**Kick-off: AC servo motors, 130 mm and 60 mm frames**

Our machine-building customers buy one motor per axis and want two sizes from one source. We make motor components in volume. Skilled hand winding isn't available, and new dies must pay back within two years. Plan on 20,000 motors of each size a year.

| | 130 frame | 60 frame |
|---|---|---|
| Rated power and speed | 1.5 kW, 2,000 rpm | 400 W, 3,000 rpm |
| Top speed | 3,000 rpm | 5,000 rpm |
| Rated / peak torque | 7.16 / 21.5 N m | 1.27 / 3.82 N m |
| Drive current, rated / peak | 8.3 / 24.8 A | 2.8 / 8.4 A |
| Radial load at mid-shaft | 490 N | 196 N |
| Axial load, either way | 98 N | 68 N |
| Length behind mounting face, at most | 190 mm | 155 mm |
| Overall height, at most | 200 mm | 85 mm |
| Mass, at most | 8.5 kg | 1.8 kg |
| Works cost, at most | $90 | $40 |

**Fixed interfaces**
- 130 frame: pilot 110 h7, four M8 screws on a 145 mm circle. Shaft 22 h6, 57 mm long, 6 mm key, M6 end thread.
- 60 frame: pilot 50 h7, four M5 screws on a 70 mm circle. Shaft 14 h6, 30 mm long, 5 mm key, M4 end thread.
- Mounting screws go in from the motor side.
- Our 220 V drives have a 310 V link. They expect shaft angle at 23 bits and supply 5 V for it.
- Large motor: customers' cables have M32 x 2 screwed couplings, 4-pin for power and 15-pin for feedback.
- Small motor: two leads of about 300 mm, ending in 4-way and 9-way plugs.

**Duty**
- Continuous at rated output in 40 °C air, bolted to a bare aluminium machine plate.
- Bearings to last 20,000 hours at rated speed under the full shaft loads.
- IP65, the large motor with its cables mated, the small one up to its plugs.
- The angle sensor must be replaceable without opening the motor's bearings.

**Design reasoning**

**What the ratings ask of the inside**

The drives fix the current, so each ampere must give about 0.86 N m in the large motor and 0.45 N m in the small. An induction rotor would spend part of that current on magnetising itself. Permanent magnets don't, so both motors use them. The 310 V link gives at most 310/√2 = 219 V between lines, which caps the turns at top speed.

**Coils that a machine can wind**

A distributed winding has long end turns that cross one another and are often inserted and laced by hand. We lack that labour, and the ends would add length. I put one coil on each of twelve teeth, with ten poles. A needle winds it in place, through slot mouths of 3.0 and 1.6 mm.

Separate teeth, wound before joining, would hold more copper. They would also make the round bore depend on twelve joints, with only 0.4 mm between rotor and stator in the small motor. I keep one-piece laminations of 0.5 mm M400-50A, stamped and bonded.

The large coils have 34 turns of 1.25 mm wire, the small 42 turns of 0.56 mm. The small wire carries 2.8 A / 0.246 mm² = 11.4 A/mm², which is the price of the one-piece stack. Cold copper losses are 3 × 8.3² × 0.3 Ω = 62 W and 3 × 2.8² × 1.5 Ω = 35 W.

Each coil's ends wrap round two pins, and a ring-shaped board joins all 24 pins into three phases, so nobody splices wires. In the small motor a wrapped pin comes within 1.4 mm of the housing. That is too little air to trust at 310 V, so the wound stator is potted in epoxy.

**A casing cut from bar**

Milling the large housing from solid would start with 130 × 130 × 96 mm, or 4.4 kg of aluminium. The extruded section has about 3,900 mm², or 1.0 kg, of which boring leaves 0.9 kg; the cost aim settles that. In iron it would weigh 2.4 kg and take the motor from an estimated 7.5 kg to 9 kg, over the limit. A one-piece cast housing and flange would need draft along a 96 mm bore.

Both housings are therefore 6063 extrusions, sawn, bored and tapped. Flanges, rear covers and caps are A380 die castings, turned where they fit or seal. Whether their dies pay back is still to be costed. The corners are relieved for the mounting screws' heads. An M5 head clears the small housing by only 0.2 mm, and its screw can shift 0.25 mm, so the notches must go deeper.

**Holding the stator in hot aluminium**

The stack is 0.09 mm larger than its bore, and the warmed housing shrinks onto it. Aluminium grows faster than steel, so on 118 mm that grip is gone after 0.09 / (118 × 11.5×10⁻⁶) = 66 K of common warming. A spring pin in a keyway along the stack therefore takes the torque: 21.5 N m / 0.058 m = 371 N. Retaining compound and the potting hold the stack against its shoulder.

**Magnets in two turned rows**

Twelve teeth and ten poles cog every 360/60 = 6°. Two rows of straight magnets set 3° apart cancel most of it, without the cost of skewed magnets. Ribs on the rotor laminations place the magnets, and turning over the rear half of the stack gives the 3°. The rotor sheets are small enough to be cut from the discs that the stator's bore leaves.

At 3,000 rpm a 14 g magnet pulls outward with 0.014 × 314² × 0.031 = 43 N. Glue and a glass band hold it. Outside the band, 0.7 and 0.4 mm of air remain. An aluminium ring closes each end of the core and gives metal to drill for balance.

**Bearings that pass the stator**

The front bearing is locked in the flange and takes the thrust. The rear one slides, because casing and shaft differ by about 0.07 mm in length after 60 K of warming. A wave washer preloads the pair with about 125 or 85 N, more than the allowed thrust, so a push on the shaft doesn't unload the front bearing. In the small motor 0.13 mm of extra gap undoes that; it must be shimmed.

Rotor and rear bearing go in through the stator. The small motor's rear bearing is a 6000, 26 mm outside, for a bore of 30; a second 6202 at 35 mm wouldn't pass. The other bearings are a 6202, a 6205 and a 6204.

- Large: the 490 N acts 38.5 mm ahead of the front bearing on a span of 96.5 mm, which gives 685 N there. With thrust and preload, P = 0.56 × 685 + 2.0 × 223 = 830 N. At C = 14 kN that is 40,000 h at 2,000 rpm.
- Small: 255 N, P = 0.56 × 255 + 1.85 × 153 = 426 N. At C = 7.65 kN that is about 32,000 h at 3,000 rpm.

Shafts are C45, turned and ground. Peak torque puts 16 × 21,500 / (π × 22³) = 10 MPa into the large one before the keyway's stress rise. Bending reaches 13 MPa at the circlip grooves; even fivefold, that is far below C45's 250 or so in fatigue.

**Reading the angle without straining the encoder**

A bought 23-bit optical encoder, 35 mm across, sits on the shaft's tail. Bolting its body rigidly to the cover would put the tail's run-out into its bearings. A thin spring plate lets the body float sideways but not turn. Encoder and plate are the same in both motors, so one purchase and one die serve 40,000 a year.

**Getting the leads out**

On the large motor, a riser on the housing carries the 4-pin socket, and the encoder cap carries the 15-pin one. The riser gives the phase leads room to coil, so that the socket can be soldered above its seat. It is also cut from an extrusion, which spares a casting die. The power socket is rated at 25 A, just above the 24.8 A peak.

The small motor needs leads instead of sockets, and its height limit keeps their way out low. The two leads leave through low PA6-GF30 outlets, held by grommets moulded onto them. Their cores run unbroken to the board, the earth lug and the encoder. An earth lug has its own screw on each housing.

**Keeping water out**

O-rings seal the flange, rear cover and cap, and a nitrile lip seals the shaft at up to 3.9 m/s. Flat gaskets sit under riser, sockets and outlets. Solid feet pass through them and stop the squeeze at 15 or 20 percent. The outlets' feet are plastic and creep when hot, so they need metal sleeves.

**Order of work**

1. Pin the housing, slide in the wound stator, solder the leads and pot.
2. Build the rotor, then fit the rear bearing and the flange with its front bearing.
3. Lower the rotor into the stator; screw on flange and rear cover; press in the shaft seal.
4. Fit and align the encoder, then close the cap.
5. Fit the earth lug, then riser and socket or the power outlet, and last the key.

Four screws open the cap to change an encoder. A failed winding means a new wound housing.

**Check against the brief**

- Torque: to be tested. I estimate 7.9 and 22 N m, and 1.4 and 3.9 N m, at the drive's currents. The peaks have only about 2 percent in hand, which the magnets lose in 20 K of warming, so longer stacks must be worked out.
- Top speed: to be tested. The estimates are 185 and 162 V against 219 V.
- Continuous duty: to be tested, and the weakest point. On a bare plate I estimate 105 °C at the small motor's encoder, exactly its limit; the large one's temperature is still to be worked out. Unless the buyer accepts a black plate, which is still to be asked, the small motor needs a longer stack or a hotter-rated encoder.
- Shaft loads and bearing life: fatigue life met by calculation, 40,000 and 32,000 h against 20,000. The grease's life in the hot small motor is to be worked out and tested.
- Length: met, 168 and 137 mm of 190 and 155. Height: met, 178 and 73 mm of 200 and 85; the small motor's leads arch a few millimetres above its outlets.
- Mass: estimated at 7.5 and 1.6 kg of 8.5 and 1.8, to be weighed.
- Mounting, shaft and connector interfaces: met (circles 145 and 70, shafts 22 and 14, M32 x 2), M5 heads apart. Leads: met, about 300 mm.
- 23-bit angle and encoder change: met by a 23-bit encoder behind the closed rear cover.
- IP65: to be tested.
- Cost and die payback: not costed; encoder and dies need quotes to set against $90 and $40. Extruded housings, machine-wound coils, straight magnets and the shared encoder serve it.

design.py (build123d, millimetres) builds the pieces and their assembly, and ends with product, the parts list, where each made piece names the folder of its shop programs. Its other words: bodies: what moves as one, the first standing still; joins: how the copies of a body hold; joints: a tree, each at 0 in the pose drawn; cables: drawn only; order: each copy with the way it comes from, and how far; show: about six seconds of the product at work; yearly: how many are made in a year; spec: the ratings, loads, sizes and flows of such a product; drives: what moves each axis; tools: tool points with their payload. Part 1 of 2:

FILE: design.py
"""Two AC servo motors of one series: the 130 mm frame (1.5 kW) and the 60 mm frame (400 W).

Pieces on a motor's axis are drawn with z running rearward from the mounting face and y up.
"""

from math import copysign, cos, radians, sin, sqrt, tan
from types import SimpleNamespace

from build123d import *


# ---------------------------------------------------------------- sizes of both frames
STOCK = 0.5  # left on castings for turning
DRAFT, CORE_DRAFT = 1.5, 3
LEAD_IN = 0.5
SPIGOT_PLAY = 0.06
SHRINK_FIT = 0.09
GRIP = 0.02  # of a key in its P9 keyway, a spring pin in its hole, and a connector in its header
BOND_PLAY = 0.05  # for the retaining compound under the rotor's core and rings
SEAL_ALLOWANCE = 0.2  # DIN 3760, on a shaft seal's rubber outside
PITCH = {2: 0.4, 2.5: 0.45, 3: 0.5, 4: 0.7, 5: 0.8, 6: 1.0}
CLEARANCE = {2: 2.4, 2.5: 2.9, 3: 3.4, 4: 4.5, 5: 5.5}
SOCKET_HEAD = {3: (5.5, 2.5), 4: (7, 3), 5: (8.5, 4)}  # ISO 4762: head, key
PAN_HEAD = {2: (4, 1.6), 2.5: (5, 2.1), 3: (5.6, 2.4)}  # ISO 7045: head, height
WASHER, WASHER_T = (2.7, 6), 0.5  # nylon: bore, outside
LOCK_WASHER = (3.2, 6, 0.4)  # DIN 6798 A

TEETH, POLES, MAGNET_ROWS = 12, 10, 2
TOOTH_STEP = 360 / TEETH
ROW_SKEW = 3  # half a cogging period
MAGNET_ARC = 32
SHEET, CORE_STEEL = 0.5, "electrical steel M400-50A"  # of the laminations
LINER = 0.25  # slot paper
PEGS = 4  # of each insulator
GATE_FLAT = 0.5  # sunk in each insulator's rim, so that the gate's stub clears the housing's bore
BOARD_T = 1.6
PIN_PROUD, PIN_GRIP, WRAP_TURNS = 0.4, 0.05, 3  # of the coil pins: above the board, in the insulator, and the wire round each
NOTCH_PLAY, NOTCH_FLARE = 0.2, 30  # of the stator on its pin
RESIN_COVER = 1  # over the end turns and the leads
STATOR_CLOCK = 90 + TOOTH_STEP / 4  # the start of phase U lies under the lead slot

# The encoder and its spring plate are the same in both motors
ENCODER_D, ENCODER_H, ENCODER_FOOT = 35, 20, 1
ENCODER_HUB_D, ENCODER_WEB, ENCODER_SCREWS = 13, 4, 26
ENCODER_PLUG, ENCODER_PLUG_Z = (12, 8, 4), 17.5
TAIL_D, TAIL_LENGTH, TAIL_THREAD, TAIL_TAP = 8, 11, 3, 8
TETHER_T, TETHER_D, TETHER_SPAN, TETHER_SCREW, TETHER_EYES = 0.3, 49, 42, 2.5, (5.4, 4.6)
TETHER_ARM, TETHER_ARM_SPAN, TETHER_ROOM = 0.6, 21, 1  # room: beside each eye, and under the plate
TETHER_RECESS_D, TETHER_LAND_D, TETHER_TAP = 34, 50, 6
LUG_T, LUG_EYE, LUG_REACH, LUG_BARREL, EARTH_SCREW = 0.6, 5.6, 5, (2.6, 4), 3
GROUND_STEPS = (0, 1, 3, 5, 6)  # of the shaft: output end, bearing seats, core seat, tail
LABEL, LABEL_T = (55, 36), 0.2

LARGE = SimpleNamespace(
    name="Large", origin=(0, 0, 65), yaw=0, key_angle=12,
    # Mounting face of the 130 frame: pilot 110 h7, four holes of 9 on a circle of 145
    square=130, corner_r=9, ear=14, bolt_circle=145, bolt_hole=9, pilot_d=110, pilot_h=5,
    rim_d=99, hub_d=65, recess=3,
    tie=(35, 58.5), tie_d=5, tie_seat=5.5, tie_pocket=10, front_screw=20, rear_screw=16, tie_tap=13.5,
    seam=14, back=110, cover_back=120, length=168, notch=41, notch_r=2, edge_r=1,
    # Output shaft 22 h6 with a DIN 6885 key
    shaft_d=22, shaft_out=57, shoulder=7, key=(6, 6, 40), key_back=3, keyway=3.5, end_thread=6, end_tap=20,
    # Casing inside
    wall=4, web_back=2.5, spigot_h=6, cord=2, groove=(2.65, 1.5), ramp=(0.7, 1.6), register_d=117, cap_spigot_d=74,
    seal=(25, 40, 5), lip_d=36, front_bearing=("6205", 25, 52, 15, 33.6), rear_bearing=("6204", 20, 47, 14, 28.6),
    bore_clip=(55, 2.15, 2, 44), shaft_clip=(23.9, 1.3, 1.2, 30), hub_lip=3, shim_bore=42, wave=(40, 0.6, 2.5, 4.3), cover_floor=4,
    earth_at=(9, 82), earth_screw=6, lug_angle=180, lead_slot=(17, 6), lead_d=2.6,
    # Stator: 0.3 ohm a phase; 7.9 N m at 8.3 A and 22 N m at 24.8 A; 185 V between lines at 3000 rpm
    amps=8.3, turns=34, wire=1.25, needle_lane=2.6, pin=(5, 8, 2), pin_z=76,
    stator_d=118, bore_d=68, stack_z=28, stack=55, tooth=9.5, tooth_root=36.5, tooth_tip=34.7, slot_floor=51, slot_mouth=3,
    peg_d=3, peg_r=54.5, plate=2, crown=2, fence=(1.5, 12), pin_seat=(3, 18, 6.5), coil_pin=(1.5, 12),
    board=(71, 113), pad_r=53, lane_r=45, lead_pad_r=39.5, lead_pitch=6.5,
    # Rotor
    core_d=58, core_seat=28, collar_d=31, spacer_d=26, tab=(4, 1.5), magnet=(4, 2.2), rib=(1.8, 0.5), band=0.3, ring=(64, 4), core_holes=(5, 8, 42),
)

SMALL = SimpleNamespace(
    name="Small", origin=(112, 9, 30), yaw=-6, key_angle=6,
    # Mounting face of the 60 frame: pilot 50 h7, four holes of 5.5 on a circle of 70
    square=60, corner_r=3.5, ear=7.5, bolt_circle=70, bolt_hole=5.5, pilot_d=50, pilot_h=3,
    rim_d=41, hub_d=30.5, recess=1.5,
    tie=(17, 26.7), tie_d=3, tie_seat=3.5, tie_pocket=6.5, front_screw=12, rear_screw=10, tie_tap=7.5,
    seam=10, back=97, cover_back=101, length=137, notch=20.3, notch_r=3.5, edge_r=1,
    # Output shaft 14 h6 with a DIN 6885 key
    shaft_d=14, shaft_out=30, shoulder=4, key=(5, 5, 20), key_back=2, keyway=3, end_thread=4, end_tap=15,
    # Casing inside
    wall=3, web_back=3.5, spigot_h=4.5, cord=1.5, groove=(2, 1.2), ramp=(0.5, 1.1), register_d=55, cap_spigot_d=52,
    seal=(15, 25, 5), lip_d=23, front_bearing=("6202", 15, 35, 11, 21.4), rear_bearing=("6000", 10, 26, 8, 15.1),
    bore_clip=(37, 1.6, 1.5, 29), shaft_clip=(14.3, 1.1, 1, 18.6), hub_lip=2, shim_bore=25, wave=(20, 0.4, 1.5, 2.15), cover_floor=2.5,
    earth_at=(8.9, 88), earth_screw=4, lug_angle=228, lead_slot=(11.5, 5), lead_d=1.5,
    # Stator: 1.5 ohm a phase; 1.4 N m at 2.8 A and 3.9 N m at 8.4 A; 162 V between lines at 5000 rpm
    amps=2.8, turns=42, wire=0.56, needle_lane=1.3, pin=(3, 4, 1.1), pin_z=75.5,
    stator_d=56, bore_d=30, stack_z=27, stack=50, tooth=4, tooth_root=16.5, tooth_tip=15.6, slot_floor=24.3, slot_mouth=1.6,
    peg_d=1.6, peg_r=25.6, plate=1.5, crown=1, fence=(1, 6.5), pin_seat=(2.2, 9.2, 4.4), coil_pin=(0.8, 6.5),
    board=(32, 54.4), pad_r=25.6, lane_r=21.4, lead_pad_r=18.5, lead_pitch=4.4,
    # Rotor
    core_d=24, core_seat=16, collar_d=19, spacer_d=14, tab=(3, 0.8), magnet=(2.4, 2.2), rib=(0.75, 0.3), band=0.2, ring=(28.5, 3.5), core_holes=None,
)

# Large motor only
FACE_RIB, INNER_RIBS, INNER_RIB = (3, 0.5), 8, (3, 12)  # width and set-back
FIN_PITCH, FIN_GAP, FIN_GAPS, FIN_ROOT_R, SHALLOW_GAP, DEEP_GAPS = 4.7, 2.4, 8, 63.5, 1.8, 6
RELIEF_R, RELIEF_RIM, RELIEF_DRAFT, TIE_BOSS, BOLT_BOSS, WEB_RIB = 59.6, 2.6, 2.5, 12.6, 14, 14  # cored pockets
NOTCH_WEB, NOTCH_GAPS = 8.5, (51.8, 56.5, 61.2)
RISER, RISER_H, RISER_Z, RISER_BORE = 41, 23, 86, 30
RISER_PILOT, RISER_TAP = 0.7, 6  # depths in the housing, of the riser's feet and of its blind threads
# The slack of U, V, W and earth, coiled in the riser: three spots with their headings, and the heading into the socket's cup
RISER_SLACK = (
    ([((10, 9, 8.5), (0.9, -0.9, 0.3)), ((12.5, -2, 12), (-0.3, -0.7, 0.2)), ((8, -6.5, 13), (-0.9, -0.4, 0))], (-0.9, 0.7, 0.6)),
    ([((3.5, 13, 9), (0.7, -0.1, 0.6)), ((10.5, 7.5, 12.5), (0.4, -0.8, 0)), ((10.5, 0, 13), (-0.5, -1, 0.2))], (-0.6, -0.1, 0.3)),
    ([((9.5, 1.5, 9.5), (0.2, -0.5, 0)), ((5.5, -12, 3.5), (-0.8, -0.4, -0.3)), ((-10.5, -7.5, 4), (-0.5, 0.8, 0.5))], (1, 0.3, 0.9)),
    ([((-10.5, 1, 3), (-0.6, 0.9, 0.5)), ((-11, 7.5, 7), (0.5, 1, 0.8)), ((-4, 11, 12), (1, -0.1, 0.4))], (0.2, -0.6, 0.3)))
# YD28 flanged circular socket: flange 38, screws 30 apart, coupling thread M32 x 2
SOCKET_FLANGE, SOCKET_FLANGE_T, SOCKET_SCREWS, SOCKET_D, SOCKET_H, SOCKET_PITCH = 38, 3, 30, 32, 19, 2
SOCKET_BACK, SOCKET_SCREW = (26, 8), 3
GASKET, GASKET_T, GASKET_GAP = 40, 2, 1.7
FOOT_D, FOOT_PLAY, FOOT_CHAMFER = 6, 0.1, 0.3  # bare feet pass through each gasket: they set its squeeze and earth the socket
CUP_D, CUP_WALL, SKIRT, SKIRT_H, SKIRT_T, POST = 82, 3, 86, 14, 5, 18
CAP_SCREWS, CAP_SCREW, CAP_SCREW_LENGTH, CAP_TAP, CAP_BOSS_H = 66, 4, 20, 7.5, 8
TURRET_TOP, TURRET_Z, TURRET_TAP = 55, 145, 8.5
TURRET_ROOM, TURRET_POST_R, TURRET_CORE = 34, 4.2, (16.5, 40)
LARGE_LABEL_Z = 42

# Small motor only
SMALL_CAP_SEAT, SMALL_CAP_SCREW, SMALL_CAP_WALL, SMALL_CAP_DRAFT, HEAD_ROOM = 131, 40, 2.5, 0.8, 4
OUTLET_WALL, OUTLET_POCKET, OUTLET_SCREW, OUTLET_DRAFT = 1.6, 6.2, 2.5, 2
PAD_T, PAD_GAP, STAND_OFF_D = 1, 0.8, 4.6  # the stand-offs under an outlet set its gasket's squeeze
PAD_LUG_R = 4  # where the power gasket's two windows meet, so that it lies flat beside the earth lug
POWER_OUTLET = SimpleNamespace(z=81.5, base=(28, 23), knee=4.5, top=(21, 19), top_shift=-1.5, h=12.2, cable_h=5.7,
                               screws=[(10.5, -1.5), (-10.5, -1.5)], in_corners=False, floor=2.6, screw=8, ridge=None, skirt=None,
                               collar=(14, 10.2), windows=[(12, 17.2, 1.1), (24.2, 6.5, 6.45)])
# A ridge over the lead: its width, and its heights in front and behind. A seam round the skirt: its step, and its (y, height) from the front
ENCODER_OUTLET = SimpleNamespace(z=124, base=(26.5, 25), knee=7.5, top=(25, 24), top_shift=0, h=9.8, cable_h=7.2,
                                 screws=[(10.2, 9.2), (-10.2, -9.2)], in_corners=True, floor=6.6, screw=12, ridge=(13, 12.8, 10.4),
                                 skirt=(0.3, [(-13, 7.2), (-10.5, 7.2), (4, 2.2), (13, 2.2)]),
                                 collar=(10.8, 8), windows=[(8, 16, 1)])
CAP_PAD_TOP, OUTLET_TAP = 29.2, 8.5
LEAD_D, LEAD_NOTCH, GROMMET_LIP, GROMMET_SQUEEZE, COLLAR_T = 6.3, 8, (9.5, 0.8), 0.2, 2.2
CAP_SLOT, CAP_SLOT_Z = (14.5, 6.5), 125  # the encoder's connector passes through it
SMALL_LABEL_Z = 54.5
PLUG_PITCH = 4.14  # Mini-Universal MATE-N-LOK

# What follows from the sizes, along each motor's axis
for m in (LARGE, SMALL):
    m.half = m.square / 2
    m.seal_z = -m.pilot_h + LEAD_IN
    m.lip_z = m.seal_z + m.seal[2]
    m.front_z = m.lip_z + 2
    m.clip_z = m.front_z + m.front_bearing[3]
    m.shim = round(m.bore_clip[1] - m.bore_clip[2], 2)
    m.seat_z, m.groove_z = m.front_z - m.shim, m.clip_z - m.shim
    m.hub_end = m.clip_z + m.bore_clip[2] + m.hub_lip
    m.stack_end = m.stack_z + m.stack
    m.sheets = round(m.stack / SHEET)
    m.stack_middle = m.stack_z + m.stack / 2
    m.core_sheets, m.core_z, m.core_end = m.sheets + MAGNET_ROWS, m.stack_z - SHEET, m.stack_end + SHEET  # a spare sheet for each row of magnets
    m.plate_r, m.notch_floor = m.register_d / 2 - 0.4, m.stator_d / 2 - m.pin[2] - 0.1
    m.gate_x = m.plate_r - GATE_FLAT
    m.board_z = m.stack_end + m.fence[1]
    m.pin_top = m.board_z + BOARD_T + PIN_PROUD
    m.lead_z = m.pin_top + m.lead_d / 2 + 0.1
    m.floor_z = m.cover_back - m.cover_floor
    m.wave_z = m.floor_z - m.wave[2]
    m.rear_z = m.wave_z - m.rear_bearing[3]
    m.land_z = m.cover_back + m.spigot_h
    m.tether_z = m.land_z + TETHER_ROOM
    m.tail_end = m.tether_z + TAIL_LENGTH
    m.rear_seat = m.cover_back - (m.tie_seat if m is LARGE else 0)
    m.place = Pos(m.origin) * Rot(0, 0, m.yaw) * Plane((0, 0, 0), x_dir=(-1, 0, 0), z_dir=(0, 1, 0)).location
    m.rotor = m.place * Rot(0, 0, m.key_angle)
    m.stator = m.place * Rot(0, 0, STATOR_CLOCK)
L, S = LARGE, SMALL
UP = (Align.CENTER, Align.CENTER, Align.MIN)
DOWN = (Align.CENTER, Align.CENTER, Align.MAX)


# ---------------------------------------------------------------- outlines and patterns
def quarters(x, y):
    return [(x, y), (-y, x), (-x, -y), (y, -x)]


def lifted(spots, z):
    return [(x, y, z) for x, y in spots]


def swung(point, angle):
    c, s = cos(radians(angle)), sin(radians(angle))
    return (point[0] * c - point[1] * s, point[0] * s + point[1] * c, *point[2:])


def lean(height, angle=CORE_DRAFT):
    return height * tan(radians(angle))


def outline(points, plane=Plane.XY):
    """A closed outline; a third number rounds that corner."""
    with BuildSketch(plane) as sketch:
        with BuildLine():
            Polyline(*[p[:2] for p in points], close=True)
        make_face()
        for radius in {p[2] for p in points if len(p) > 2}:
            spots = [Vector(p[:2]) for p in points if p[2:] == (radius,)]
            fillet([v for v in sketch.vertices() if any((Vector(v) - s).length < 1e-5 for s in spots)], radius)
    return sketch.sketch


def half_section(points):
    """An outline of (radius, z), to be revolved about z."""
    return outline(points, Plane.XZ)


def top_plane(height, z):
    """On top of a motor: its z points up, its y rearward."""
    return Plane((0, height, z), x_dir=(-1, 0, 0), z_dir=(0, 1, 0))


def bolt_holes(m):
    return quarters(m.bolt_circle / sqrt(8), m.bolt_circle / sqrt(8))


def body_corners(m, inset=0.0):
    """The square of the body, with its corners relieved for the heads of ISO 4762 mounting screws, M8 and M5."""
    half, notch = m.half - inset, m.notch - inset
    if m is LARGE:
        relief = [(notch + NOTCH_WEB, notch, m.notch_r), (notch, notch + NOTCH_WEB, m.notch_r)]
    else:
        relief = [(notch, notch, m.notch_r + inset)]
    corner = [(half, notch, m.edge_r), *relief, (notch, half, m.edge_r)]
    return [swung(p, 90 * k) for k in range(4) for p in corner]


def body_section(m, z, inset=0.0):
    return outline(body_corners(m, inset), Plane.XY.offset(z))


def spigot_contour(m, d, root, way):
    """A centring spigot from its tip to its root, without the O-ring groove."""
    r, tip = (d - SPIGOT_PLAY) / 2, root + way * m.spigot_h
    return [(r - LEAD_IN, tip), (r, tip - way * LEAD_IN), (r, root)]


def ring_groove(m, d, root, way):
    """An O-ring groove in a spigot: its floor's radius and its two walls."""
    middle = root + way * (m.spigot_h - LEAD_IN) / 2
    return d / 2 - m.groove[1], middle - m.groove[0] / 2, middle + m.groove[0] / 2


def band_section(r0, r1, z0, z1):
    return half_section([(r0, z0), (r1, z0), (r1, z1), (r0, z1)])


def tapped_section(d, depth):
    """A blind tapped hole that runs down from z = 0, drilled three pitches deeper."""
    core, floor = (d - PITCH[d]) / 2, depth + 3 * PITCH[d]
    return half_section([(0, 0), (d / 2, 0), (d / 2, -depth), (core, -depth), (core, -floor), (0, -floor - core * tan(radians(20)))])


def tapped_hole(d, depth):
    with BuildPart() as hole:
        revolve(tapped_section(d, depth), Axis.Z)
    return hole.part


# ---------------------------------------------------------------- front flange
def flange_seal_bore(m):
    r = m.seal[1] / 2
    return [(r + LEAD_IN, -m.pilot_h), (r, m.seal_z), (r, m.lip_z), (m.lip_d / 2, m.lip_z)]


def flange_bearing_bore(m):
    r = m.front_bearing[2] / 2
    return [(r + LEAD_IN, m.hub_end), (r, m.hub_end - LEAD_IN), (r, m.seat_z), (m.lip_d / 2, m.seat_z), (m.lip_d / 2, m.lip_z)]


def flange_pilot(m):
    r = m.pilot_d / 2
    return [(r - 0.3, -m.pilot_h), (r, -m.pilot_h + 0.3), (r, 0)]


def relief_pockets(rim, z, depth, bolts):
    """Cores a large end casting between its spigot, its rim and its screws' bosses; depth is signed along z."""
    m, plane = LARGE, Plane.XY.offset(z)
    with BuildSketch(plane) as kept:
        Circle(RELIEF_R)
    with BuildSketch(plane) as bosses:
        with Locations(*quarters(*m.tie)):
            Circle(TIE_BOSS / 2)
        if bolts:
            with Locations(*bolt_holes(m)):
                Circle(BOLT_BOSS / 2)
    with BuildSketch(plane) as ribs:
        with PolarLocations(m.half + 10, 4, start_angle=45):
            Rectangle(m.half - 20, INNER_RIB[0] if bolts else WEB_RIB)
    with BuildPart() as pockets:
        extrude(rim, depth, taper=RELIEF_DRAFT)
        for sketch in (kept, bosses, ribs):
            extrude(sketch.sketch, depth, taper=-RELIEF_DRAFT, mode=Mode.SUBTRACT)
    return pockets.part


def cover_pockets():
    m = LARGE
    half, notch = m.half - RELIEF_RIM, m.notch - RELIEF_RIM
    cross = [swung(p, 90 * k) for k in range(4) for p in ((half, notch, 1.5), (notch, notch), (notch, half, 1.5))]
    return relief_pockets(outline(cross, Plane.XY.offset(m.back - STOCK)), m.back - STOCK, m.floor_z - m.back + STOCK, False)


def flange_casting(m):
    front, floor, tip = -m.pilot_h, m.recess - m.pilot_h, m.seam + m.spigot_h
    pilot, spigot = m.pilot_d / 2 + STOCK, m.register_d / 2 + STOCK
    seat, seal, lip = m.front_bearing[2] / 2 - STOCK, m.seal[1] / 2 - STOCK, m.lip_d / 2 - STOCK
    hub, skirt = m.front_bearing[2] / 2 + m.wall, m.register_d / 2 - m.wall
    slope, blend = m.recess / 3, m.recess / 3
    with BuildPart() as casting:
        with BuildSketch(Plane.XY.offset(-STOCK)):
            RectangleRounded(m.square, m.square, m.corner_r)
        extrude(amount=STOCK + m.ear + (STOCK if m.ear == m.seam else 0), taper=DRAFT)
        if m.seam > m.ear:
            step = lean(STOCK + m.ear, DRAFT)
            loft([body_section(m, m.ear, step + 0.05), body_section(m, m.seam + STOCK, step + 0.15)], ruled=True)
        Cylinder(skirt + 1, 4 * m.seam, mode=Mode.SUBTRACT)
        revolve(half_section([
            (seal, front), (m.hub_d / 2, front, blend), (m.hub_d / 2 + slope, floor, blend),
            (m.rim_d / 2 - slope, floor, blend), (m.rim_d / 2, front, blend), (pilot - lean(m.pilot_h) / 2, front),
            (pilot + lean(m.pilot_h) / 2, -STOCK, 0.6), (spigot, -STOCK), (spigot, m.seam + STOCK), (spigot - lean(m.spigot_h, DRAFT), tip),
            (skirt, tip), (skirt - lean(tip - m.web_back, 2.5), m.web_back, 1),
            (hub + lean(m.hub_end - m.web_back, 2.5), m.web_back, 1), (hub, m.hub_end),
            (seat + 0.2, m.hub_end), (seat + 0.2 - lean(m.hub_end - m.front_z, 2.5), m.front_z + STOCK, 0.6), (lip, m.front_z + STOCK),
            (lip - 0.2, m.lip_z - STOCK), (seal - 0.3, m.lip_z - STOCK, 0.5)]), Axis.Z)
        if m is LARGE:
            with BuildSketch(Plane.XY.offset(floor)):
                with PolarLocations((m.hub_d + m.rim_d) / 4, 4, start_angle=45):
                    Rectangle((m.rim_d - m.hub_d) / 2 + 3, FACE_RIB[0] + 1)
            extrude(amount=FACE_RIB[1] - m.recess, taper=12)
            with BuildSketch(Plane.XY.offset(m.web_back)):
                with PolarLocations((hub + skirt) / 2, INNER_RIBS):
                    Rectangle(skirt - hub + 3, INNER_RIB[0] + 1)
            extrude(amount=INNER_RIB[1] - m.web_back, taper=CORE_DRAFT)
            with BuildSketch(Plane.XY.offset(m.seam + STOCK), mode=Mode.PRIVATE) as rim:
                RectangleRounded(m.square - 2 * RELIEF_RIM, m.square - 2 * RELIEF_RIM, m.corner_r - RELIEF_RIM)
            add(relief_pockets(rim.sketch, m.seam + STOCK, m.wall - m.seam - STOCK, True), mode=Mode.SUBTRACT)
            # The mounting holes and the counterbores are cored, and drilled to size
            with Locations(*lifted(bolt_holes(m), -STOCK)):
                Cone(m.bolt_hole / 2 - STOCK - lean(m.seam, 2.5), m.bolt_hole / 2 - STOCK, m.seam + 2 * STOCK, align=UP, mode=Mode.SUBTRACT)
            with Locations(*lifted(quarters(*m.tie), -STOCK)):
                Cone(m.tie_pocket / 2 - STOCK, m.tie_pocket / 2 - 2 * STOCK, m.tie_seat, align=UP, mode=Mode.SUBTRACT)
        else:  # cored leads for the screw holes, and the like in the other lobes
            with Locations(*lifted(housing_rear_holes(m), m.seam + STOCK)):
                Cone(1.25, 1.5, m.seam - m.tie_seat, align=DOWN, mode=Mode.SUBTRACT)
    return casting.part


def flange(m):
    far, front, tip = m.square, -m.pilot_h, m.seam + m.spigot_h
    pilot, spigot = flange_pilot(m), spigot_contour(m, m.register_d, m.seam, 1)
    groove_r, groove_from, groove_to = ring_groove(m, m.register_d, m.seam, 1)
    with BuildPart() as part:
        add(flange_casting(m))
        # Mounting face and pilot; spigot and its O-ring groove
        revolve(half_section([*pilot, (far, 0), (far, front)]), Axis.Z, mode=Mode.SUBTRACT)
        revolve(half_section([*spigot, (far, m.seam), (far, tip)]), Axis.Z, mode=Mode.SUBTRACT)
        revolve(band_section(groove_r, far, groove_from, groove_to), Axis.Z, mode=Mode.SUBTRACT)
        # Seats of the shaft seal and the bearing, and the DIN 472 groove
        revolve(half_section([(0, front), *flange_seal_bore(m), *flange_bearing_bore(m)[-2::-1], (0, m.hub_end)]), Axis.Z, mode=Mode.SUBTRACT)
        revolve(band_section(0, m.bore_clip[0] / 2, m.groove_z, m.groove_z + m.bore_clip[1]), Axis.Z, mode=Mode.SUBTRACT)
        with Locations(*bolt_holes(m)):
            Hole(m.bolt_hole / 2)
        with Locations(*quarters(*m.tie)):
            Hole(CLEARANCE[m.tie_d] / 2)
        with BuildSketch():
            for k, spot in enumerate(quarters(*m.tie)):
                with Locations(Location(spot, 90 * k + 90)):
                    Circle(m.tie_pocket / 2)
                    if m is SMALL:  # these pockets run out through the edge
                        Rectangle(m.tie_pocket, m.tie_pocket, align=(Align.MIN, Align.CENTER))
        extrude(amount=m.tie_seat, mode=Mode.SUBTRACT)
    return part.part


def make_large_flange():
    return flange(LARGE)


def make_small_flange():
    return flange(SMALL)


# ---------------------------------------------------------------- housing
def housing_profile(m):
    """The extruded section, with stock in its bore."""
    with BuildSketch() as profile:
        add(body_section(m, 0))
        if m is LARGE:
            heights = [(k + 0.5) * FIN_PITCH for k in range(FIN_GAPS)]
            roots = [(sqrt(FIN_ROOT_R**2 - y**2) if k < DEEP_GAPS else m.half - SHALLOW_GAP, y) for k, y in enumerate(heights)]
            roots += [(m.notch - SHALLOW_GAP, y) for y in NOTCH_GAPS]
            reach = 12
            with Locations(*[(side * (x + reach / 2), way * y) for x, y in roots for side in (1, -1) for way in (1, -1)]):
                SlotOverall(reach, FIN_GAP, mode=Mode.SUBTRACT)
        Circle(m.register_d / 2 - STOCK, mode=Mode.SUBTRACT)
    return profile.sketch


def housing_bore(m):
    """From the rear: the stator's seat, its shoulder, and the flange's register, with a ramp for the O-ring at each end."""
    seat, register, (wide, long) = m.stator_d / 2, m.register_d / 2, m.ramp
    return [(seat + wide, m.back), (seat, m.back - long), (seat, m.stack_z), (register, m.stack_z), (register, m.seam + long), (register + wide, m.seam)]


def housing_rear_holes(m):
    """The small motor's cap screws pass through the rear cover into the housing."""
    return quarters(*m.tie) + (small_cap_screws() if m is SMALL else [])


def housing_top_holes(m):
    """Places of the screws of the riser or the power outlet, on the top plane at z = 0."""
    if m is LARGE:
        return [(x, RISER_Z + z) for x, z in socket_screws()]
    return [(x, POWER_OUTLET.z + z) for x, z in POWER_OUTLET.screws]


def riser_hole_floor():
    return RISER_TAP + 1.6 * PITCH[SOCKET_SCREW]


def housing(m):
    top, tie_hole = top_plane(m.half, 0), tapped_hole(m.tie_d, m.tie_tap)
    with BuildPart() as part:
        extrude(Pos(0, 0, m.seam) * housing_profile(m), m.back - m.seam, dir=(0, 0, 1))
        revolve(half_section([(0, m.back), *housing_bore(m), (0, m.seam)]), Axis.Z, mode=Mode.SUBTRACT)
        with Locations(*[Location((x, y, m.seam), (180, 0, 0)) for x, y in quarters(*m.tie)], *[(x, y, m.back) for x, y in housing_rear_holes(m)]):
            add(tie_hole, mode=Mode.SUBTRACT)
        # The way out for the phase leads, and the holes of the stator's pin and the earth screw; all lie inside the gasket
        with BuildSketch(top):
            with Locations((0, m.lead_z)):
                SlotOverall(*m.lead_slot)
            with Locations((0, m.pin_z)):
                Circle(m.pin[0] / 2)
            with Locations(m.earth_at):
                Circle(EARTH_SCREW / 2)
            if m is SMALL:
                with Locations(*housing_top_holes(m)):
                    Circle(OUTLET_SCREW / 2)
        extrude(amount=-m.half / 2, mode=Mode.SUBTRACT)
        if m is LARGE:  # bare seats for the riser's feet, and threads that are blind, so that no water follows the screws
            with Locations(*[top.location * Pos(spot) for spot in housing_top_holes(m)]):
                Cylinder((FOOT_D + FOOT_PLAY) / 2, RISER_PILOT, align=DOWN, mode=Mode.SUBTRACT)
                Cylinder(SOCKET_SCREW / 2, RISER_TAP, align=DOWN, mode=Mode.SUBTRACT)
                Cylinder((SOCKET_SCREW - PITCH[SOCKET_SCREW]) / 2, riser_hole_floor(), align=DOWN, mode=Mode.SUBTRACT)
    return part.part


def make_large_housing():
    return housing(LARGE)


def make_small_housing():
    return housing(SMALL)


# ---------------------------------------------------------------- rear cover
def cover_bore(m):
    """The rear bearing slides in this seat against the wave washer."""
    r, hole, mouth = m.rear_bearing[2] / 2, m.rear_bearing[1] / 2 + 2, m.rear_z - LEAD_IN
    return [(r + LEAD_IN, mouth), (r, m.rear_z), (r, m.floor_z), (hole, m.floor_z), (hole, m.cover_back)]


def cover_cap_screws(m):
    return quarters(CAP_SCREWS / 2, CAP_SCREWS / 2) if m is LARGE else small_cap_screws()


def plate_screws():
    return [(TETHER_SPAN / 2, 0), (-TETHER_SPAN / 2, 0)]


def cover_casting(m):
    tip, mouth, top = m.back - m.spigot_h, m.rear_z - LEAD_IN, m.land_z
    spigot, skirt = m.stator_d / 2 + STOCK, m.stator_d / 2 - m.wall
    seat, hub, hole = m.rear_bearing[2] / 2 - STOCK, m.rear_bearing[2] / 2 + m.wall, cover_bore(m)[-1][0] - STOCK
    cap, rise = m.cap_spigot_d / 2 + STOCK, lean(m.spigot_h)
    rear = [(cap + rise / 2, m.cover_back + STOCK, 0.6), (cap, top)]
    if m is LARGE:
        rear += [(cap - m.wall - STOCK, top), (cap - m.wall - STOCK - rise, m.cover_back, 1),
                 (TETHER_LAND_D / 2 + rise, m.cover_back, 1), (TETHER_LAND_D / 2, top)]
    with BuildPart() as casting:
        loft([body_section(m, m.back - STOCK), body_section(m, m.cover_back + STOCK, lean(m.cover_back - m.back + 1, DRAFT))], ruled=True)
        Cylinder(skirt + 1, 3 * m.length, mode=Mode.SUBTRACT)
        revolve(half_section([
            (hole, m.floor_z - STOCK), (seat + 0.2 - lean(m.floor_z - mouth, 2.5), m.floor_z - STOCK, 0.6), (seat + 0.2, mouth), (hub, mouth),
            (hub + lean(m.floor_z - mouth, 2.5), m.floor_z, 0.8), (skirt - lean(m.floor_z - tip), m.floor_z, 0.8), (skirt, tip),
            (spigot - lean(m.spigot_h, DRAFT), tip), (spigot, m.back - STOCK), (spigot, m.cover_back + STOCK), *rear,
            (TETHER_RECESS_D / 2, top), (TETHER_RECESS_D / 2 - rise, m.cover_back, 0.8), (hole + 0.2, m.cover_back)]), Axis.Z)
        with Locations(*lifted(plate_screws(), top)):  # the spring plate stands on these two bosses only
            Cone(TETHER_EYES[0] / 2 + lean(TETHER_ROOM + STOCK), TETHER_EYES[0] / 2, TETHER_ROOM + STOCK, align=UP)
        if m is LARGE:  # bosses for the cap screws, and ribs to the hub
            with BuildSketch(Plane.XY.offset(m.floor_z)):
                with Locations(*cover_cap_screws(m)):
                    Circle(CAP_SCREW + 0.3)
            extrude(amount=-CAP_BOSS_H, taper=CORE_DRAFT)
            with BuildSketch(Plane.XY.offset(m.floor_z)):
                with PolarLocations((hub + skirt) / 2, 6, start_angle=0):
                    Rectangle(skirt - hub + 3, INNER_RIB[0] + 0.6)
            extrude(amount=-6, taper=CORE_DRAFT)
            add(cover_pockets(), mode=Mode.SUBTRACT)
            with Locations(*lifted(quarters(*m.tie), m.cover_back + STOCK)):
                Cone(m.tie_pocket / 2 - 2 * STOCK, m.tie_pocket / 2 - STOCK, m.tie_seat, align=DOWN, mode=Mode.SUBTRACT)
    return casting.part


def rear_cover(m):
    far, top = m.square, m.tether_z + STOCK
    inner, outer = spigot_contour(m, m.stator_d, m.back, -1), spigot_contour(m, m.cap_spigot_d, m.cover_back, 1)
    bore = cover_bore(m)
    with BuildPart() as part:
        add(cover_casting(m))
        revolve(half_section([*inner, (far, m.back), (far, inner[0][1])]), Axis.Z, mode=Mode.SUBTRACT)
        revolve(half_section([(0, m.tether_z), (outer[0][0], m.tether_z), *outer, (far, m.cover_back), (far, top), (0, top)]), Axis.Z, mode=Mode.SUBTRACT)
        for r, z0, z1 in (ring_groove(m, m.stator_d, m.back, -1), ring_groove(m, m.cap_spigot_d, m.cover_back, 1)):
            revolve(band_section(r, far, z0, z1), Axis.Z, mode=Mode.SUBTRACT)
        revolve(half_section([(0, bore[0][1]), *bore, (0, m.cover_back)]), Axis.Z, mode=Mode.SUBTRACT)
        with Locations(*lifted(housing_rear_holes(m), m.cover_back)):
            Hole(CLEARANCE[m.tie_d] / 2)
        if m is LARGE:
            with Locations(*lifted(quarters(*m.tie), m.rear_seat)):
                Cylinder(m.tie_pocket / 2, m.tie_seat, align=UP, mode=Mode.SUBTRACT)
            with Locations(*lifted(cover_cap_screws(m), m.cover_back)):
                add(tapped_hole(CAP_SCREW, CAP_TAP), mode=Mode.SUBTRACT)
            with Locations(*lifted(plate_screws(), m.tether_z)):
                add(tapped_hole(TETHER_SCREW, TETHER_TAP), mode=Mode.SUBTRACT)
        else:
            with Locations(*lifted(plate_screws(), m.tether_z)):
                Hole(TETHER_SCREW / 2)
    return part.part


def make_large_rear_cover():
    return rear_cover(LARGE)


def make_small_rear_cover():
    return rear_cover(SMALL)


# ---------------------------------------------------------------- encoder caps
def cap_bore(m):
    r, depth = m.cap_spigot_d / 2, m.spigot_h + LEAD_IN
    return [(r + m.ramp[0], m.cover_back), (r, m.cover_back + m.ramp[1]), (r, m.cover_back + depth), (r - 1.5, m.cover_back + depth + 1.5)]


def cap_room(m, wall):
    r, mouth, floor = m.cap_spigot_d / 2 - 0.3, m.cover_back - STOCK, m.length - wall
    with BuildPart() as room:
        revolve(half_section([(0, mouth), (r, mouth), (r - lean(floor - mouth, 1.7), floor, 2), (0, floor)]), Axis.Z)
    return room.part


def turret_room(above):
    """From above the socket's face down into the cup, between four posts that carry the gasket round the screws."""
    post = TURRET_POST_R - lean(above, 1)
    with BuildPart() as room:
        with BuildSketch(top_plane(TURRET_TOP + above, TURRET_Z)):
            Rectangle(TURRET_ROOM + 2 * lean(above, 2), TURRET_ROOM + 2 * lean(above, 2))
        extrude(amount=-TURRET_TOP / 2 - above, taper=2)
        with BuildSketch(top_plane(TURRET_TOP + above, TURRET_Z)):
            with Locations(*quarters(SOCKET_SCREWS / 2 + 2, SOCKET_SCREWS / 2 + 2)):
                RectangleRounded(2 * post + 4, 2 * post + 4, post)
        extrude(amount=-TURRET_TOP / 2 - above, taper=-1, mode=Mode.SUBTRACT)
    return room.part


def skirt_pockets():
    """Cored from the mouth, outside its seal: under the turret's front, in its front posts and in the corner posts."""
    base = LARGE.cover_back - STOCK
    with BuildPart() as pockets:
        with BuildSketch(Plane.XY.offset(base)):
            with Locations((0, (CUP_D / 2 + TURRET_TOP - 2) / 2)):
                RectangleRounded(RISER - 5, TURRET_TOP - 2 - CUP_D / 2, 2)
        extrude(amount=SKIRT_T + STOCK, taper=CORE_DRAFT + 1)
        with Locations(*lifted(quarters(SKIRT / 2 - 4.7, SKIRT / 2 - 4.7), base)):
            Cone(2.8, 2.2, SKIRT_H - 2.5, align=UP)
        with Locations(*lifted(cover_cap_screws(LARGE), base)):
            Cone(2, 1.5, SKIRT_H - 3, align=UP)
        with Locations(*[(way * TURRET_CORE[0], TURRET_CORE[1], base) for way in (1, -1)]):
            Cone(2.6, 2, SKIRT_H - 3, align=UP)
    return pockets.part


def small_cap_screws():
    return quarters(-SMALL.tie[0], SMALL.tie[1])


def socket_screws():
    return quarters(SOCKET_SCREWS / 2, SOCKET_SCREWS / 2)


def turret_feet(height):
    return [top_plane(TURRET_TOP + height, TURRET_Z).location * Pos(spot) for spot in socket_screws()]


def large_cap_casting():
    m = LARGE
    base, turret_end = m.cover_back - STOCK, TURRET_Z + RISER / 2
    with BuildPart() as casting:
        revolve(half_section([(0, base), (CUP_D / 2, base), (CUP_D / 2 - lean(m.length - base, 1), m.length, 2), (0, m.length)]), Axis.Z)
        with BuildSketch(Plane.XY.offset(base)):
            RectangleRounded(SKIRT, SKIRT, 2)
        extrude(amount=SKIRT_T + STOCK, taper=DRAFT)
        with BuildSketch(Plane.XY.offset(base)):
            with Locations(*quarters((SKIRT - POST) / 2, (SKIRT - POST) / 2)):
                RectangleRounded(POST, POST, 2)
        extrude(amount=SKIRT_H + STOCK, taper=DRAFT)
        # The turret that carries the encoder socket
        with BuildSketch(Plane.XY.offset(base)):
            with Locations((0, TURRET_TOP + STOCK + lean(turret_end - base, 0.8))):
                RectangleRounded(RISER + 1, TURRET_TOP / 2, 2, align=(Align.CENTER, Align.MAX))
        extrude(amount=turret_end - base, taper=0.8)
        split(bisect_by=top_plane(TURRET_TOP, 0), keep=Keep.BOTTOM)
        add([cap_room(m, CUP_WALL), turret_room(2), skirt_pockets()], mode=Mode.SUBTRACT)
        with Locations(*turret_feet(0)):
            Cone(FOOT_D / 2, FOOT_D / 2 - lean(GASKET_GAP + STOCK), GASKET_GAP + STOCK, align=UP)
    return casting.part


def make_large_cap():
    m = LARGE
    with BuildPart() as part:
        add(large_cap_casting())
        split(bisect_by=Plane.XY.offset(m.cover_back), keep=Keep.TOP)
        split(bisect_by=top_plane(TURRET_TOP + GASKET_GAP, 0), keep=Keep.BOTTOM)
        revolve(half_section([(0, m.cover_back), *cap_bore(m), (0, cap_bore(m)[-1][1])]), Axis.Z, mode=Mode.SUBTRACT)
        with Locations(*lifted(cover_cap_screws(m), m.cover_back)):
            Hole(CLEARANCE[CAP_SCREW] / 2)
        with Locations(*turret_feet(GASKET_GAP)):
            add(tapped_hole(SOCKET_SCREW, TURRET_TAP), mode=Mode.SUBTRACT)
    return part.part


def small_cap_casting():
    m = SMALL
    base = m.cover_back - STOCK
    with BuildPart() as casting:
        loft([body_section(m, base), body_section(m, m.length, lean(m.length - base, SMALL_CAP_DRAFT))], ruled=True)
        add(cap_room(m, SMALL_CAP_WALL), mode=Mode.SUBTRACT)
    return casting.part


def small_cap_pad():
    """Front and rear of the flat under the encoder outlet."""
    return ENCODER_OUTLET.z - ENCODER_OUTLET.base[1] / 2 - 1, SMALL.length


def make_small_cap():
    m = SMALL
    with BuildPart() as part:
        add(small_cap_casting())
        split(bisect_by=Plane.XY.offset(m.cover_back), keep=Keep.TOP)
        revolve(half_section([(0, m.cover_back), *cap_bore(m), (0, cap_bore(m)[-1][1])]), Axis.Z, mode=Mode.SUBTRACT)
        with Locations(*lifted(small_cap_screws(), m.cover_back)):
            Hole(CLEARANCE[m.tie_d] / 2)
        # Notches in the corners: for the cap's own screws at the rear, and over the heads of the cover's screws
        for spots, z, depth in ((small_cap_screws(), SMALL_CAP_SEAT, m.length - SMALL_CAP_SEAT), (quarters(*m.tie), m.cover_back, HEAD_ROOM)):
            with BuildSketch(Plane.XY.offset(z)):
                with Locations(*[(x + copysign(m.tie_pocket / 2, x), y + copysign(m.tie_pocket / 2, y)) for x, y in spots]):
                    RectangleRounded(2 * m.tie_pocket, 2 * m.tie_pocket, m.tie_pocket / 2)
            extrude(amount=depth, mode=Mode.SUBTRACT)
        with Locations((0, CAP_PAD_TOP, small_cap_pad()[0])):
            Box(m.square, 2, m.length, align=(Align.CENTER, Align.MIN, Align.MIN), mode=Mode.SUBTRACT)
        with BuildSketch(top_plane(CAP_PAD_TOP, CAP_SLOT_Z)):
            SlotOverall(*CAP_SLOT, rotation=90)
        extrude(amount=-OUTLET_TAP, mode=Mode.SUBTRACT)
        with Locations(*[top_plane(CAP_PAD_TOP, ENCODER_OUTLET.z).location * Pos(spot) for spot in ENCODER_OUTLET.screws]):
            add(tapped_hole(OUTLET_SCREW, OUTLET_TAP), mode=Mode.SUBTRACT)
    return part.part


# ---------------------------------------------------------------- riser, outlets, gaskets, label
def riser_profile():
    with BuildSketch() as profile:
        RectangleRounded(RISER, RISER, 2)
        Circle(RISER_BORE / 2, mode=Mode.SUBTRACT)
    return profile.sketch


def riser_ends():
    """The soles of its feet, which enter the housing, and the tops of those that carry the socket."""
    return -GASKET_GAP - RISER_PILOT, RISER_H + GASKET_GAP


def make_riser():
    low, high = riser_ends()
    with BuildPart() as part:
        extrude(riser_profile(), RISER_H)
        with Locations(*lifted(socket_screws(), low)):
            Cylinder(FOOT_D / 2, high - low, align=UP)
        chamfer(part.edges().group_by(Axis.Z)[0], FOOT_CHAMFER)
        with Locations(*socket_screws()):
            Hole(CLEARANCE[SOCKET_SCREW] / 2)
    return part.part


def make_socket_gasket():
    with BuildPart() as part:
        with BuildSketch():
            RectangleRounded(GASKET, GASKET, 3)
            Circle(RISER_BORE / 2, mode=Mode.SUBTRACT)
            with Locations(*socket_screws()):
                Circle(FOOT_D / 2 + FOOT_PLAY, mode=Mode.SUBTRACT)
        extrude(amount=GASKET_T)
    return part.part


def hood_sections(o, wall):
    taper = 2 * lean(o.knee, OUTLET_DRAFT)
    rows = [(0, 0, *o.base), (o.knee - wall / 3, 0, o.base[0] - taper, o.base[1] - taper), (o.h - wall, o.top_shift, *o.top)]
    sections = []
    for z, y, width, length in rows:
        with BuildSketch(Plane((0, y, z))) as section:
            RectangleRounded(width - 2 * wall, length - 2 * wall, 2.4 - wall)
        sections.append(section.sketch)
    return sections


def hood_ridge(o, wall):
    """Over the lead, falling toward the rear."""
    width, front, rear = o.ridge
    end = o.top[1] / 2 - wall
    with BuildPart() as ridge:
        with BuildSketch(Plane.XY.offset(o.h - wall)):
            Rectangle(width - 2 * wall, 2 * end)
        extrude(amount=front - o.h + 1, taper=OUTLET_DRAFT)
        roof = [(-end, 0), (end, 0), (end, rear - wall), (4 - end, front - wall), (-end, front - wall)]
        extrude(outline(roof, Plane.YZ), width, both=True, mode=Mode.INTERSECT)
    return ridge.part


def hood_skirt(o):
    """The lower part of the wall, which stands proud up to the seam."""
    step, seam = o.skirt
    with BuildPart() as skirt:
        loft(hood_sections(o, -step)[:2], ruled=True)
        extrude(outline([(seam[-1][0], 0), (seam[0][0], 0), *seam], Plane.YZ), o.base[0], both=True, mode=Mode.INTERSECT)
    return skirt.part


def pocket_section(o, z, width):
    with BuildSketch(Plane.XY.offset(z)) as pockets:
        for x, y in o.screws:
            if o.in_corners:
                with Locations((x + copysign(4, x), y + copysign(4, y))):
                    RectangleRounded(width + 8, width + 8, width / 2)
            else:
                with Locations((x + copysign(4, x), y)):
                    SlotOverall(width + 8, width)
    return pockets.sketch


def outlet_room(o):
    """The hollow under a cable outlet, between the walls of its screw pockets."""
    with BuildPart() as room:
        loft(hood_sections(o, OUTLET_WALL), ruled=True)
        if o.ridge:
            add(hood_ridge(o, OUTLET_WALL))
        extrude(pocket_section(o, 0, OUTLET_POCKET + 2 * OUTLET_WALL - 0.4), o.h, taper=-1, mode=Mode.SUBTRACT)
    return room.part


def front_wall(o):
    """Outside and inside of the wall that the lead passes, at its foot."""
    return -o.base[1] / 2 - (o.skirt[0] if o.skirt else 0), -o.base[1] / 2 + OUTLET_WALL


def lead_notch(o, start, end, squeeze=0.0):
    """Round over the lead, and widening toward the foot."""
    r = LEAD_NOTCH / 2 + squeeze
    foot = r + lean(o.cable_h, OUTLET_DRAFT)
    with BuildPart() as notch:
        with BuildSketch(Plane.XZ.offset(-end)):
            with BuildLine():
                Polyline((r, o.cable_h), (foot, 0), (-foot, 0), (-r, o.cable_h))
                ThreePointArc((-r, o.cable_h), (0, o.cable_h + r), (r, o.cable_h))
            make_face()
        extrude(amount=end - start)
    return notch.part


def outlet_notch(o):
    outside, inside = front_wall(o)
    return lead_notch(o, outside - 1, inside + 1)


def outlet(o):
    with BuildPart() as part:
        loft(hood_sections(o, 0), ruled=True)
        if o.ridge:
            add([hood_ridge(o, 0), hood_skirt(o)])
        add([outlet_room(o), outlet_notch(o)], mode=Mode.SUBTRACT)
        extrude(pocket_section(o, o.floor, OUTLET_POCKET), o.h, taper=-1, mode=Mode.SUBTRACT)
        with Locations(*o.screws):
            Cylinder(STAND_OFF_D / 2, PAD_GAP, align=DOWN)
            Hole(CLEARANCE[OUTLET_SCREW] / 2)
    return part.part


def make_power_outlet():
    return outlet(POWER_OUTLET)


def make_encoder_outlet():
    return outlet(ENCODER_OUTLET)


def lead_through(o, reach):
    with BuildPart() as lead:
        with Locations(Location((0, front_wall(o)[1], o.cable_h), (90, 0, 0))):
            Cylinder(LEAD_D / 2, 2 * reach)
    return lead.part


def grommet_body(o):
    """The outlet's notch squeezes its neck and presses it on the gasket; its collar takes a pull, its lip a push, and its flat foot a twist"""
    outside, inside = front_wall(o)
    (width, high), (lip_d, lip_t) = o.collar, GROMMET_LIP
    with BuildPart() as part:
        with BuildSketch():
            with Locations((0, inside + COLLAR_T / 2)):
                RectangleRounded(width, COLLAR_T, 0.8)
        extrude(amount=high, taper=OUTLET_DRAFT)
        add(lead_notch(o, outside, inside + COLLAR_T / 2, GROMMET_SQUEEZE))
        with Locations(Location((0, outside, o.cable_h), (90, 0, 0))):
            Cylinder(lip_d / 2, lip_t, align=UP)
    return part.part


def lead_grommet(o):
    """Moulded onto the lead, and fused to its jacket."""
    with BuildPart() as part:
        add(grommet_body(o))
        add(lead_through(o, 10), mode=Mode.SUBTRACT)
    return part.part


def make_power_lead_grommet():
    return lead_grommet(POWER_OUTLET)


def make_encoder_lead_grommet():
    return lead_grommet(ENCODER_OUTLET)


def outlet_pad(o):
    with BuildPart() as part:
        with BuildSketch() as pad:
            RectangleRounded(*o.base, 2.4)
            for width, length, y in o.windows:
                with Locations((0, y)):
                    RectangleRounded(width, length, 2, mode=Mode.SUBTRACT)
            if o is POWER_OUTLET:
                (width, _, _), (_, length, y) = o.windows
                corner = Vector(width / 2, y - length / 2)
                fillet([v for v in pad.vertices() if (Vector(abs(v.X), v.Y) - corner).length < 1e-5], PAD_LUG_R)
            with Locations(*o.screws):
                Circle(STAND_OFF_D / 2 + 0.1, mode=Mode.SUBTRACT)
        extrude(amount=PAD_T)
    return part.part


def make_power_pad():
    return outlet_pad(POWER_OUTLET)


def make_encoder_pad():
    return outlet_pad(ENCODER_OUTLET)


def make_label():
    with BuildPart() as part:
        with BuildSketch():
            RectangleRounded(*LABEL, 1)
        extrude(amount=LABEL_T)
    return part.part


# ---------------------------------------------------------------- stator
def slot_side(m, inset=0.0):
    """One side of a slot that lies along x: up the tooth's flank and across the floor to the middle."""
    flank, floor = m.tooth / 2 + inset, m.slot_floor - inset
    corners = [(m.tooth_root + inset, flank), (floor, flank, 0.5 - inset)]
    return [*[swung(p, -TOOTH_STEP / 2) for p in corners], (floor / cos(radians(TOOTH_STEP / 2)), 0)]


def both_sides(side):
    return side + [(p[0], -p[1], *p[2:]) for p in side[-2::-1]]


def slot_corners(m, tip):
    """A whole slot, from the bore through its mouth; tip is how far out the teeth's horns end."""
    mouth = m.slot_mouth / 2
    horn = (tip - mouth * sin(radians(TOOTH_STEP / 2))) / cos(radians(TOOTH_STEP / 2))
    root, *rest = slot_side(m)
    return both_sides([(m.bore_d / 2 - 1.5, -mouth), (horn, -mouth, 0.3), (*root, 0.3), *rest])


def pin_notch(m):
    """A keyway along the stack's rim. It slides onto the pin that stands in the hot housing, which clocks it and later takes the torque."""
    half, beyond = (m.pin[0] + NOTCH_PLAY) / 2, m.stator_d / 2 + 0.5
    return [swung(p, -STATOR_CLOCK) for p in ((half, beyond), (-half, beyond), (-half, m.notch_floor, 0.2), (half, m.notch_floor, 0.2))]


def stator_lamination(m):
    slot, notch = outline(slot_corners(m, m.tooth_tip)), outline(pin_notch(m))
    with BuildPart() as part:
        with BuildSketch():
            Circle((m.stator_d + SHRINK_FIT) / 2)
            Circle(m.bore_d / 2, mode=Mode.SUBTRACT)
            add(notch, mode=Mode.SUBTRACT)
            with PolarLocations(0, TEETH, start_angle=TOOTH_STEP / 2):
                add(slot, mode=Mode.SUBTRACT)
            with PolarLocations(m.peg_r, PEGS):
                Circle(m.peg_d / 2, mode=Mode.SUBTRACT)
        extrude(amount=SHEET)
    return part.part


def make_large_stator_lamination():
    return stator_lamination(LARGE)


def make_small_stator_lamination():
    return stator_lamination(SMALL)


def coil_ends(m):
    return [swung((m.pad_r, 0), way * TOOTH_STEP / 4) for way in (-1, 1)]


def pin_mouth(m):
    """The flared way through an insulator's rim, which leads the stack's keyway onto its pin when that insulator is in front."""
    half = (m.pin[0] + NOTCH_PLAY) / 2
    wide = half + lean(m.plate, NOTCH_FLARE)
    plane = Plane.YZ.rotated((0, 0, 90 + STATOR_CLOCK)).offset(m.notch_floor)
    with BuildPart() as mouth:
        extrude(outline([(-half, 0), (half, 0), (wide, m.plate), (-wide, m.plate)], plane), m.pin[2] + 1)
    return mouth.part

def tooth_crown(m):
    """The round edges over which the wire turns."""
    half, top, r = m.tooth / 2, m.plate + m.crown, m.crown - 0.1
    with BuildPart() as crown:
        extrude(outline([(-half, m.plate), (half, m.plate), (half, top, r), (-half, top, r)], Plane.YZ.offset(m.tooth_root - 0.3)),
                m.slot_floor - m.tooth_root + 0.7)
    return crown.part


def insulator_body(m):
    """An end plate for the stack. Each tooth has a crown, two fences that keep the coil, and a seat for the coil's two pins."""
    slot, crown = outline(slot_corners(m, m.tooth_root)), tooth_crown(m)
    (thick, high), (seat_t, seat_w, seat_h) = m.fence, m.pin_seat
    with BuildPart() as part:
        with BuildSketch():
            Circle(m.plate_r)
            Circle(m.bore_d / 2 + 0.2, mode=Mode.SUBTRACT)
            with PolarLocations(0, TEETH, start_angle=TOOTH_STEP / 2):
                add(slot, mode=Mode.SUBTRACT)
        extrude(amount=m.plate)
        with BuildSketch(Plane.XY.offset(m.plate)):
            with PolarLocations(m.tooth_root - thick / 2 - 0.1, TEETH):
                Rectangle(thick + 0.1, 1.5 * m.tooth)
            with PolarLocations(m.slot_floor + thick / 2 + 0.2, TEETH):
                Rectangle(thick + 0.1, m.tooth - 0.2)
        extrude(amount=high - m.plate, taper=0.6)
        with BuildSketch(Plane.XY.offset(m.plate)):
            with PolarLocations(m.slot_floor + seat_t / 2 + 0.05, TEETH):
                Rectangle(seat_t, seat_w)
            Circle(m.notch_floor - 0.1, mode=Mode.INTERSECT)
        extrude(amount=seat_h - m.plate, taper=0.6)
        with PolarLocations(0, TEETH):
            add(crown)
    return part.part


def insulator(m):
    with BuildPart() as part:
        add(insulator_body(m))
        add(pin_mouth(m), mode=Mode.SUBTRACT)
        # The gate's flat; its stub, and the resin that runs in round the stub, are not drawn
        split(bisect_by=Plane.YZ.offset(m.gate_x), keep=Keep.BOTTOM)
        with Locations(*[(*swung(end, k * TOOTH_STEP), m.pin_top - m.coil_pin[1] - m.stack_end) for k in range(TEETH) for end in coil_ends(m)]):
            Cylinder(m.coil_pin[0] / 2, m.coil_pin[1], align=UP, mode=Mode.SUBTRACT)
        with PolarLocations(m.peg_r, PEGS):
            Cylinder(m.peg_d / 2 - 0.1, 1.2 * m.peg_d if m is SMALL else m.peg_d, align=DOWN)
    return part.part


def make_large_insulator():
    return insulator(LARGE)


def make_small_insulator():
    return insulator(SMALL)


def slot_liner(m):
    """Folded in under the teeth's horns, as far as the slot's mouth."""
    horn = m.tooth_root * tan(radians(TOOTH_STEP / 2)) - m.slot_mouth / 2 - 0.2
    (root, *rest), inner = slot_side(m), slot_side(m, LINER)
    outer = both_sides([swung((m.tooth_root, horn), -TOOTH_STEP / 2), (*root, 0.3), *rest])
    inner = both_sides([swung((m.tooth_root + LINER, horn), -TOOTH_STEP / 2), *inner])
    with BuildPart() as part:
        extrude(outline(outer + inner[::-1]), m.stack + 2 * m.plate, dir=(0, 0, 1))
    return part.part


def coil_body(m):
    """Round the tooth that lies along x, leaving the needle its lane; both ends of its wire are wrapped round pins."""
    width, length, wrap_z = m.tooth + 2 * LINER, m.stack + 2 * (m.plate + m.crown), m.stack / 2 + m.pin_seat[2]
    with BuildPart() as part:
        for x in (m.tooth_root + LINER + 0.1, m.slot_floor - LINER - 0.25):
            build = x * tan(radians(TOOTH_STEP / 2)) - m.needle_lane / 2 - width / 2
            with BuildSketch(Plane.YZ.offset(x)):
                RectangleRounded(width + 2 * build, length + 2 * build, build + m.crown)
        loft(ruled=True)
        with Locations(*lifted(coil_ends(m), wrap_z)):
            Cylinder(m.coil_pin[0] / 2 + m.wire, WRAP_TURNS * m.wire, align=UP)
        with Locations(*[Location((x, y, wrap_z + m.wire), (0, -90, 0)) for x, y in coil_ends(m)]):
            Cylinder(m.wire / 2, m.pad_r - m.slot_floor + 1, align=UP)
    return part.part


def coil(m):
    """Neighbouring coils are wound opposite ways; the turns are drawn as one solid"""
    with BuildPart() as part:
        add(coil_body(m))
        with BuildSketch(Plane.YZ):
            RectangleRounded(m.tooth + 2 * LINER, m.stack + 2 * (m.plate + m.crown), m.crown)
        extrude(amount=m.slot_floor, mode=Mode.SUBTRACT)
        with Locations(*coil_ends(m)):
            Hole(m.coil_pin[0] / 2 + PIN_GRIP)
    return part.part


def coil_pin(m):
    """Its top is at z = 0."""
    d, length = m.coil_pin
    with BuildPart() as part:
        Cylinder((d + PIN_GRIP) / 2, length, align=DOWN)
        chamfer(part.edges().filter_by(GeomType.CIRCLE), d / 5)
    return part.part


def lead_pads(m):
    """Where U, V and W leave the board, with the lead slot above along y."""
    return [(x, sqrt(m.lead_pad_r**2 - x**2)) for x in (0, m.lead_pitch, -m.lead_pitch)]


def coil_pads(m):
    return [[swung(end, STATOR_CLOCK + k * TOOTH_STEP) for end in coil_ends(m)] for k in range(TEETH)]


def board_drills(m):
    """For the coils' pins and for the leads."""
    return m.coil_pin[0] + 0.3, round(0.7 * m.lead_d + 0.1, 1)


def connection_board(m):
    coil_drill, lead_drill = board_drills(m)
    with BuildPart() as part:
        with BuildSketch():
            Circle(m.board[1] / 2)
            Circle(m.board[0] / 2, mode=Mode.SUBTRACT)
            with Locations(*[pad for pair in coil_pads(m) for pad in pair]):
                Circle(coil_drill / 2, mode=Mode.SUBTRACT)
            with Locations(*lead_pads(m)):
                Circle(lead_drill / 2, mode=Mode.SUBTRACT)
        extrude(amount=BOARD_T)
    return part.part


def make_large_connection_board():
    return connection_board(LARGE)


def make_small_connection_board():
    return connection_board(SMALL)


def potting_section(m):
    """Between the mandrel in the bore and the housing, clear of the flange's spigot and of the rear cover's hub."""
    bore, register, seat = m.bore_d / 2, m.register_d / 2, m.stator_d / 2
    front, rear = m.stack_z - m.fence[1] - RESIN_COVER / 2, m.lead_z + m.lead_d / 2 + RESIN_COVER
    nose, shoulder = m.register_d / 2 - m.wall - RESIN_COVER, m.seam + m.spigot_h + RESIN_COVER
    rim = [(nose, front), (nose, shoulder), (register, shoulder)] if shoulder > front else [(register, front)]
    return half_section([(bore, front), *rim, (register, m.stack_z), (seat, m.stack_z), (seat, rear), (bore + 2, rear), (bore, rear - 2)])


def potting(m):
    """Epoxy, poured under vacuum once the leads are soldered on. It fills the slots and their mouths and buries every live part,
    so that solid insulation lies between the phases and toward steel and housing; it also holds board and leads.
    """
    slot, end, wound, liner, pin = outline(slot_corners(m, m.tooth_tip)), insulator_body(m), coil_body(m), slot_liner(m), coil_pin(m)
    in_motor = m.place.inverse()
    with BuildPart() as part:
        revolve(potting_section(m), Axis.Z)
        if m is SMALL:  # the resin also beds the leads in their narrow slot
            with BuildSketch(top_plane(m.half, m.lead_z)):
                SlotOverall(*m.lead_slot)
                with Locations((0, m.lead_d / 2 + RESIN_COVER)):
                    Rectangle(m.square, m.square, align=(Align.CENTER, Align.MIN), mode=Mode.SUBTRACT)
            extrude(amount=-m.half / 4)
        with BuildSketch(Plane.XY.offset(m.stack_z)):
            Circle(m.stator_d)
            with PolarLocations(0, TEETH, start_angle=STATOR_CLOCK + TOOTH_STEP / 2):
                add(slot, mode=Mode.SUBTRACT)
        extrude(amount=m.stack, mode=Mode.SUBTRACT)
        for piece, places in ((end, insulator_places(m)), (liner, liner_places(m)), (wound, round_stator(m, m.stack_middle))):
            add(copies(piece, [in_motor * place for place in places]), mode=Mode.SUBTRACT)
        revolve(band_section(m.board[0] / 2, m.board[1] / 2, m.board_z, m.board_z + BOARD_T), Axis.Z, mode=Mode.SUBTRACT)
        add(copies(pin, [in_motor * place for place in coil_pin_places(m)]), mode=Mode.SUBTRACT)
        if m is SMALL:  # plugs keep the resin from the tips of the outlet's screws
            with Locations(*[top_plane(m.half, 0).location * Pos(spot) for spot in housing_top_holes(m)]):
                Cylinder(OUTLET_SCREW / 2 + 0.1, 4.6, align=DOWN, mode=Mode.SUBTRACT)
        for x, y in lead_pads(m):
            with Locations(top_plane(y - m.lead_d / 2, m.lead_z).location * Pos(-x, 0)):
                Cylinder(m.lead_d / 2 + 0.05, m.half, align=UP, mode=Mode.SUBTRACT)
    return part.part


# ---------------------------------------------------------------- rotor
def shaft_steps(m):
    """Diameter and rear end of each step, from the output end."""
    return [(m.shaft_d, -m.shoulder), (m.front_bearing[1] + 0.01, m.clip_z), (m.collar_d, m.core_z - m.ring[1]),
            (m.core_seat - BOND_PLAY, m.core_end + m.ring[1] + 1), (m.spacer_d, m.rear_z),
            (m.rear_bearing[1] + 0.01, m.wave_z + 1), (TAIL_D - 0.02, m.tail_end)]


def shaft_contour(m, stock=0.0):
    """Each step has a lead-in at the end from which its parts go on."""
    points, start, steps = [], -m.shaft_out, shaft_steps(m)
    for k, (d, end) in enumerate(steps):
        r, edge = d / 2 + stock * (k in GROUND_STEPS), 0.25 if k == 1 else LEAD_IN
        points += [(r - edge, start), (r, start + edge)] if k <= 2 else [(r, start)]
        points += [(r, end - edge), (r - edge, end)] if k >= 2 else [(r, end)]
        start = end
    return points


def keyway_end(m):
    return -m.shaft_out + m.key_back + m.key[2]


def tab_way(m):
    """Width, floor and front end of the groove in which the rotor laminations' tabs run."""
    return m.tab[0], m.core_seat / 2 - m.tab[1] - 0.2, m.core_z - 0.5
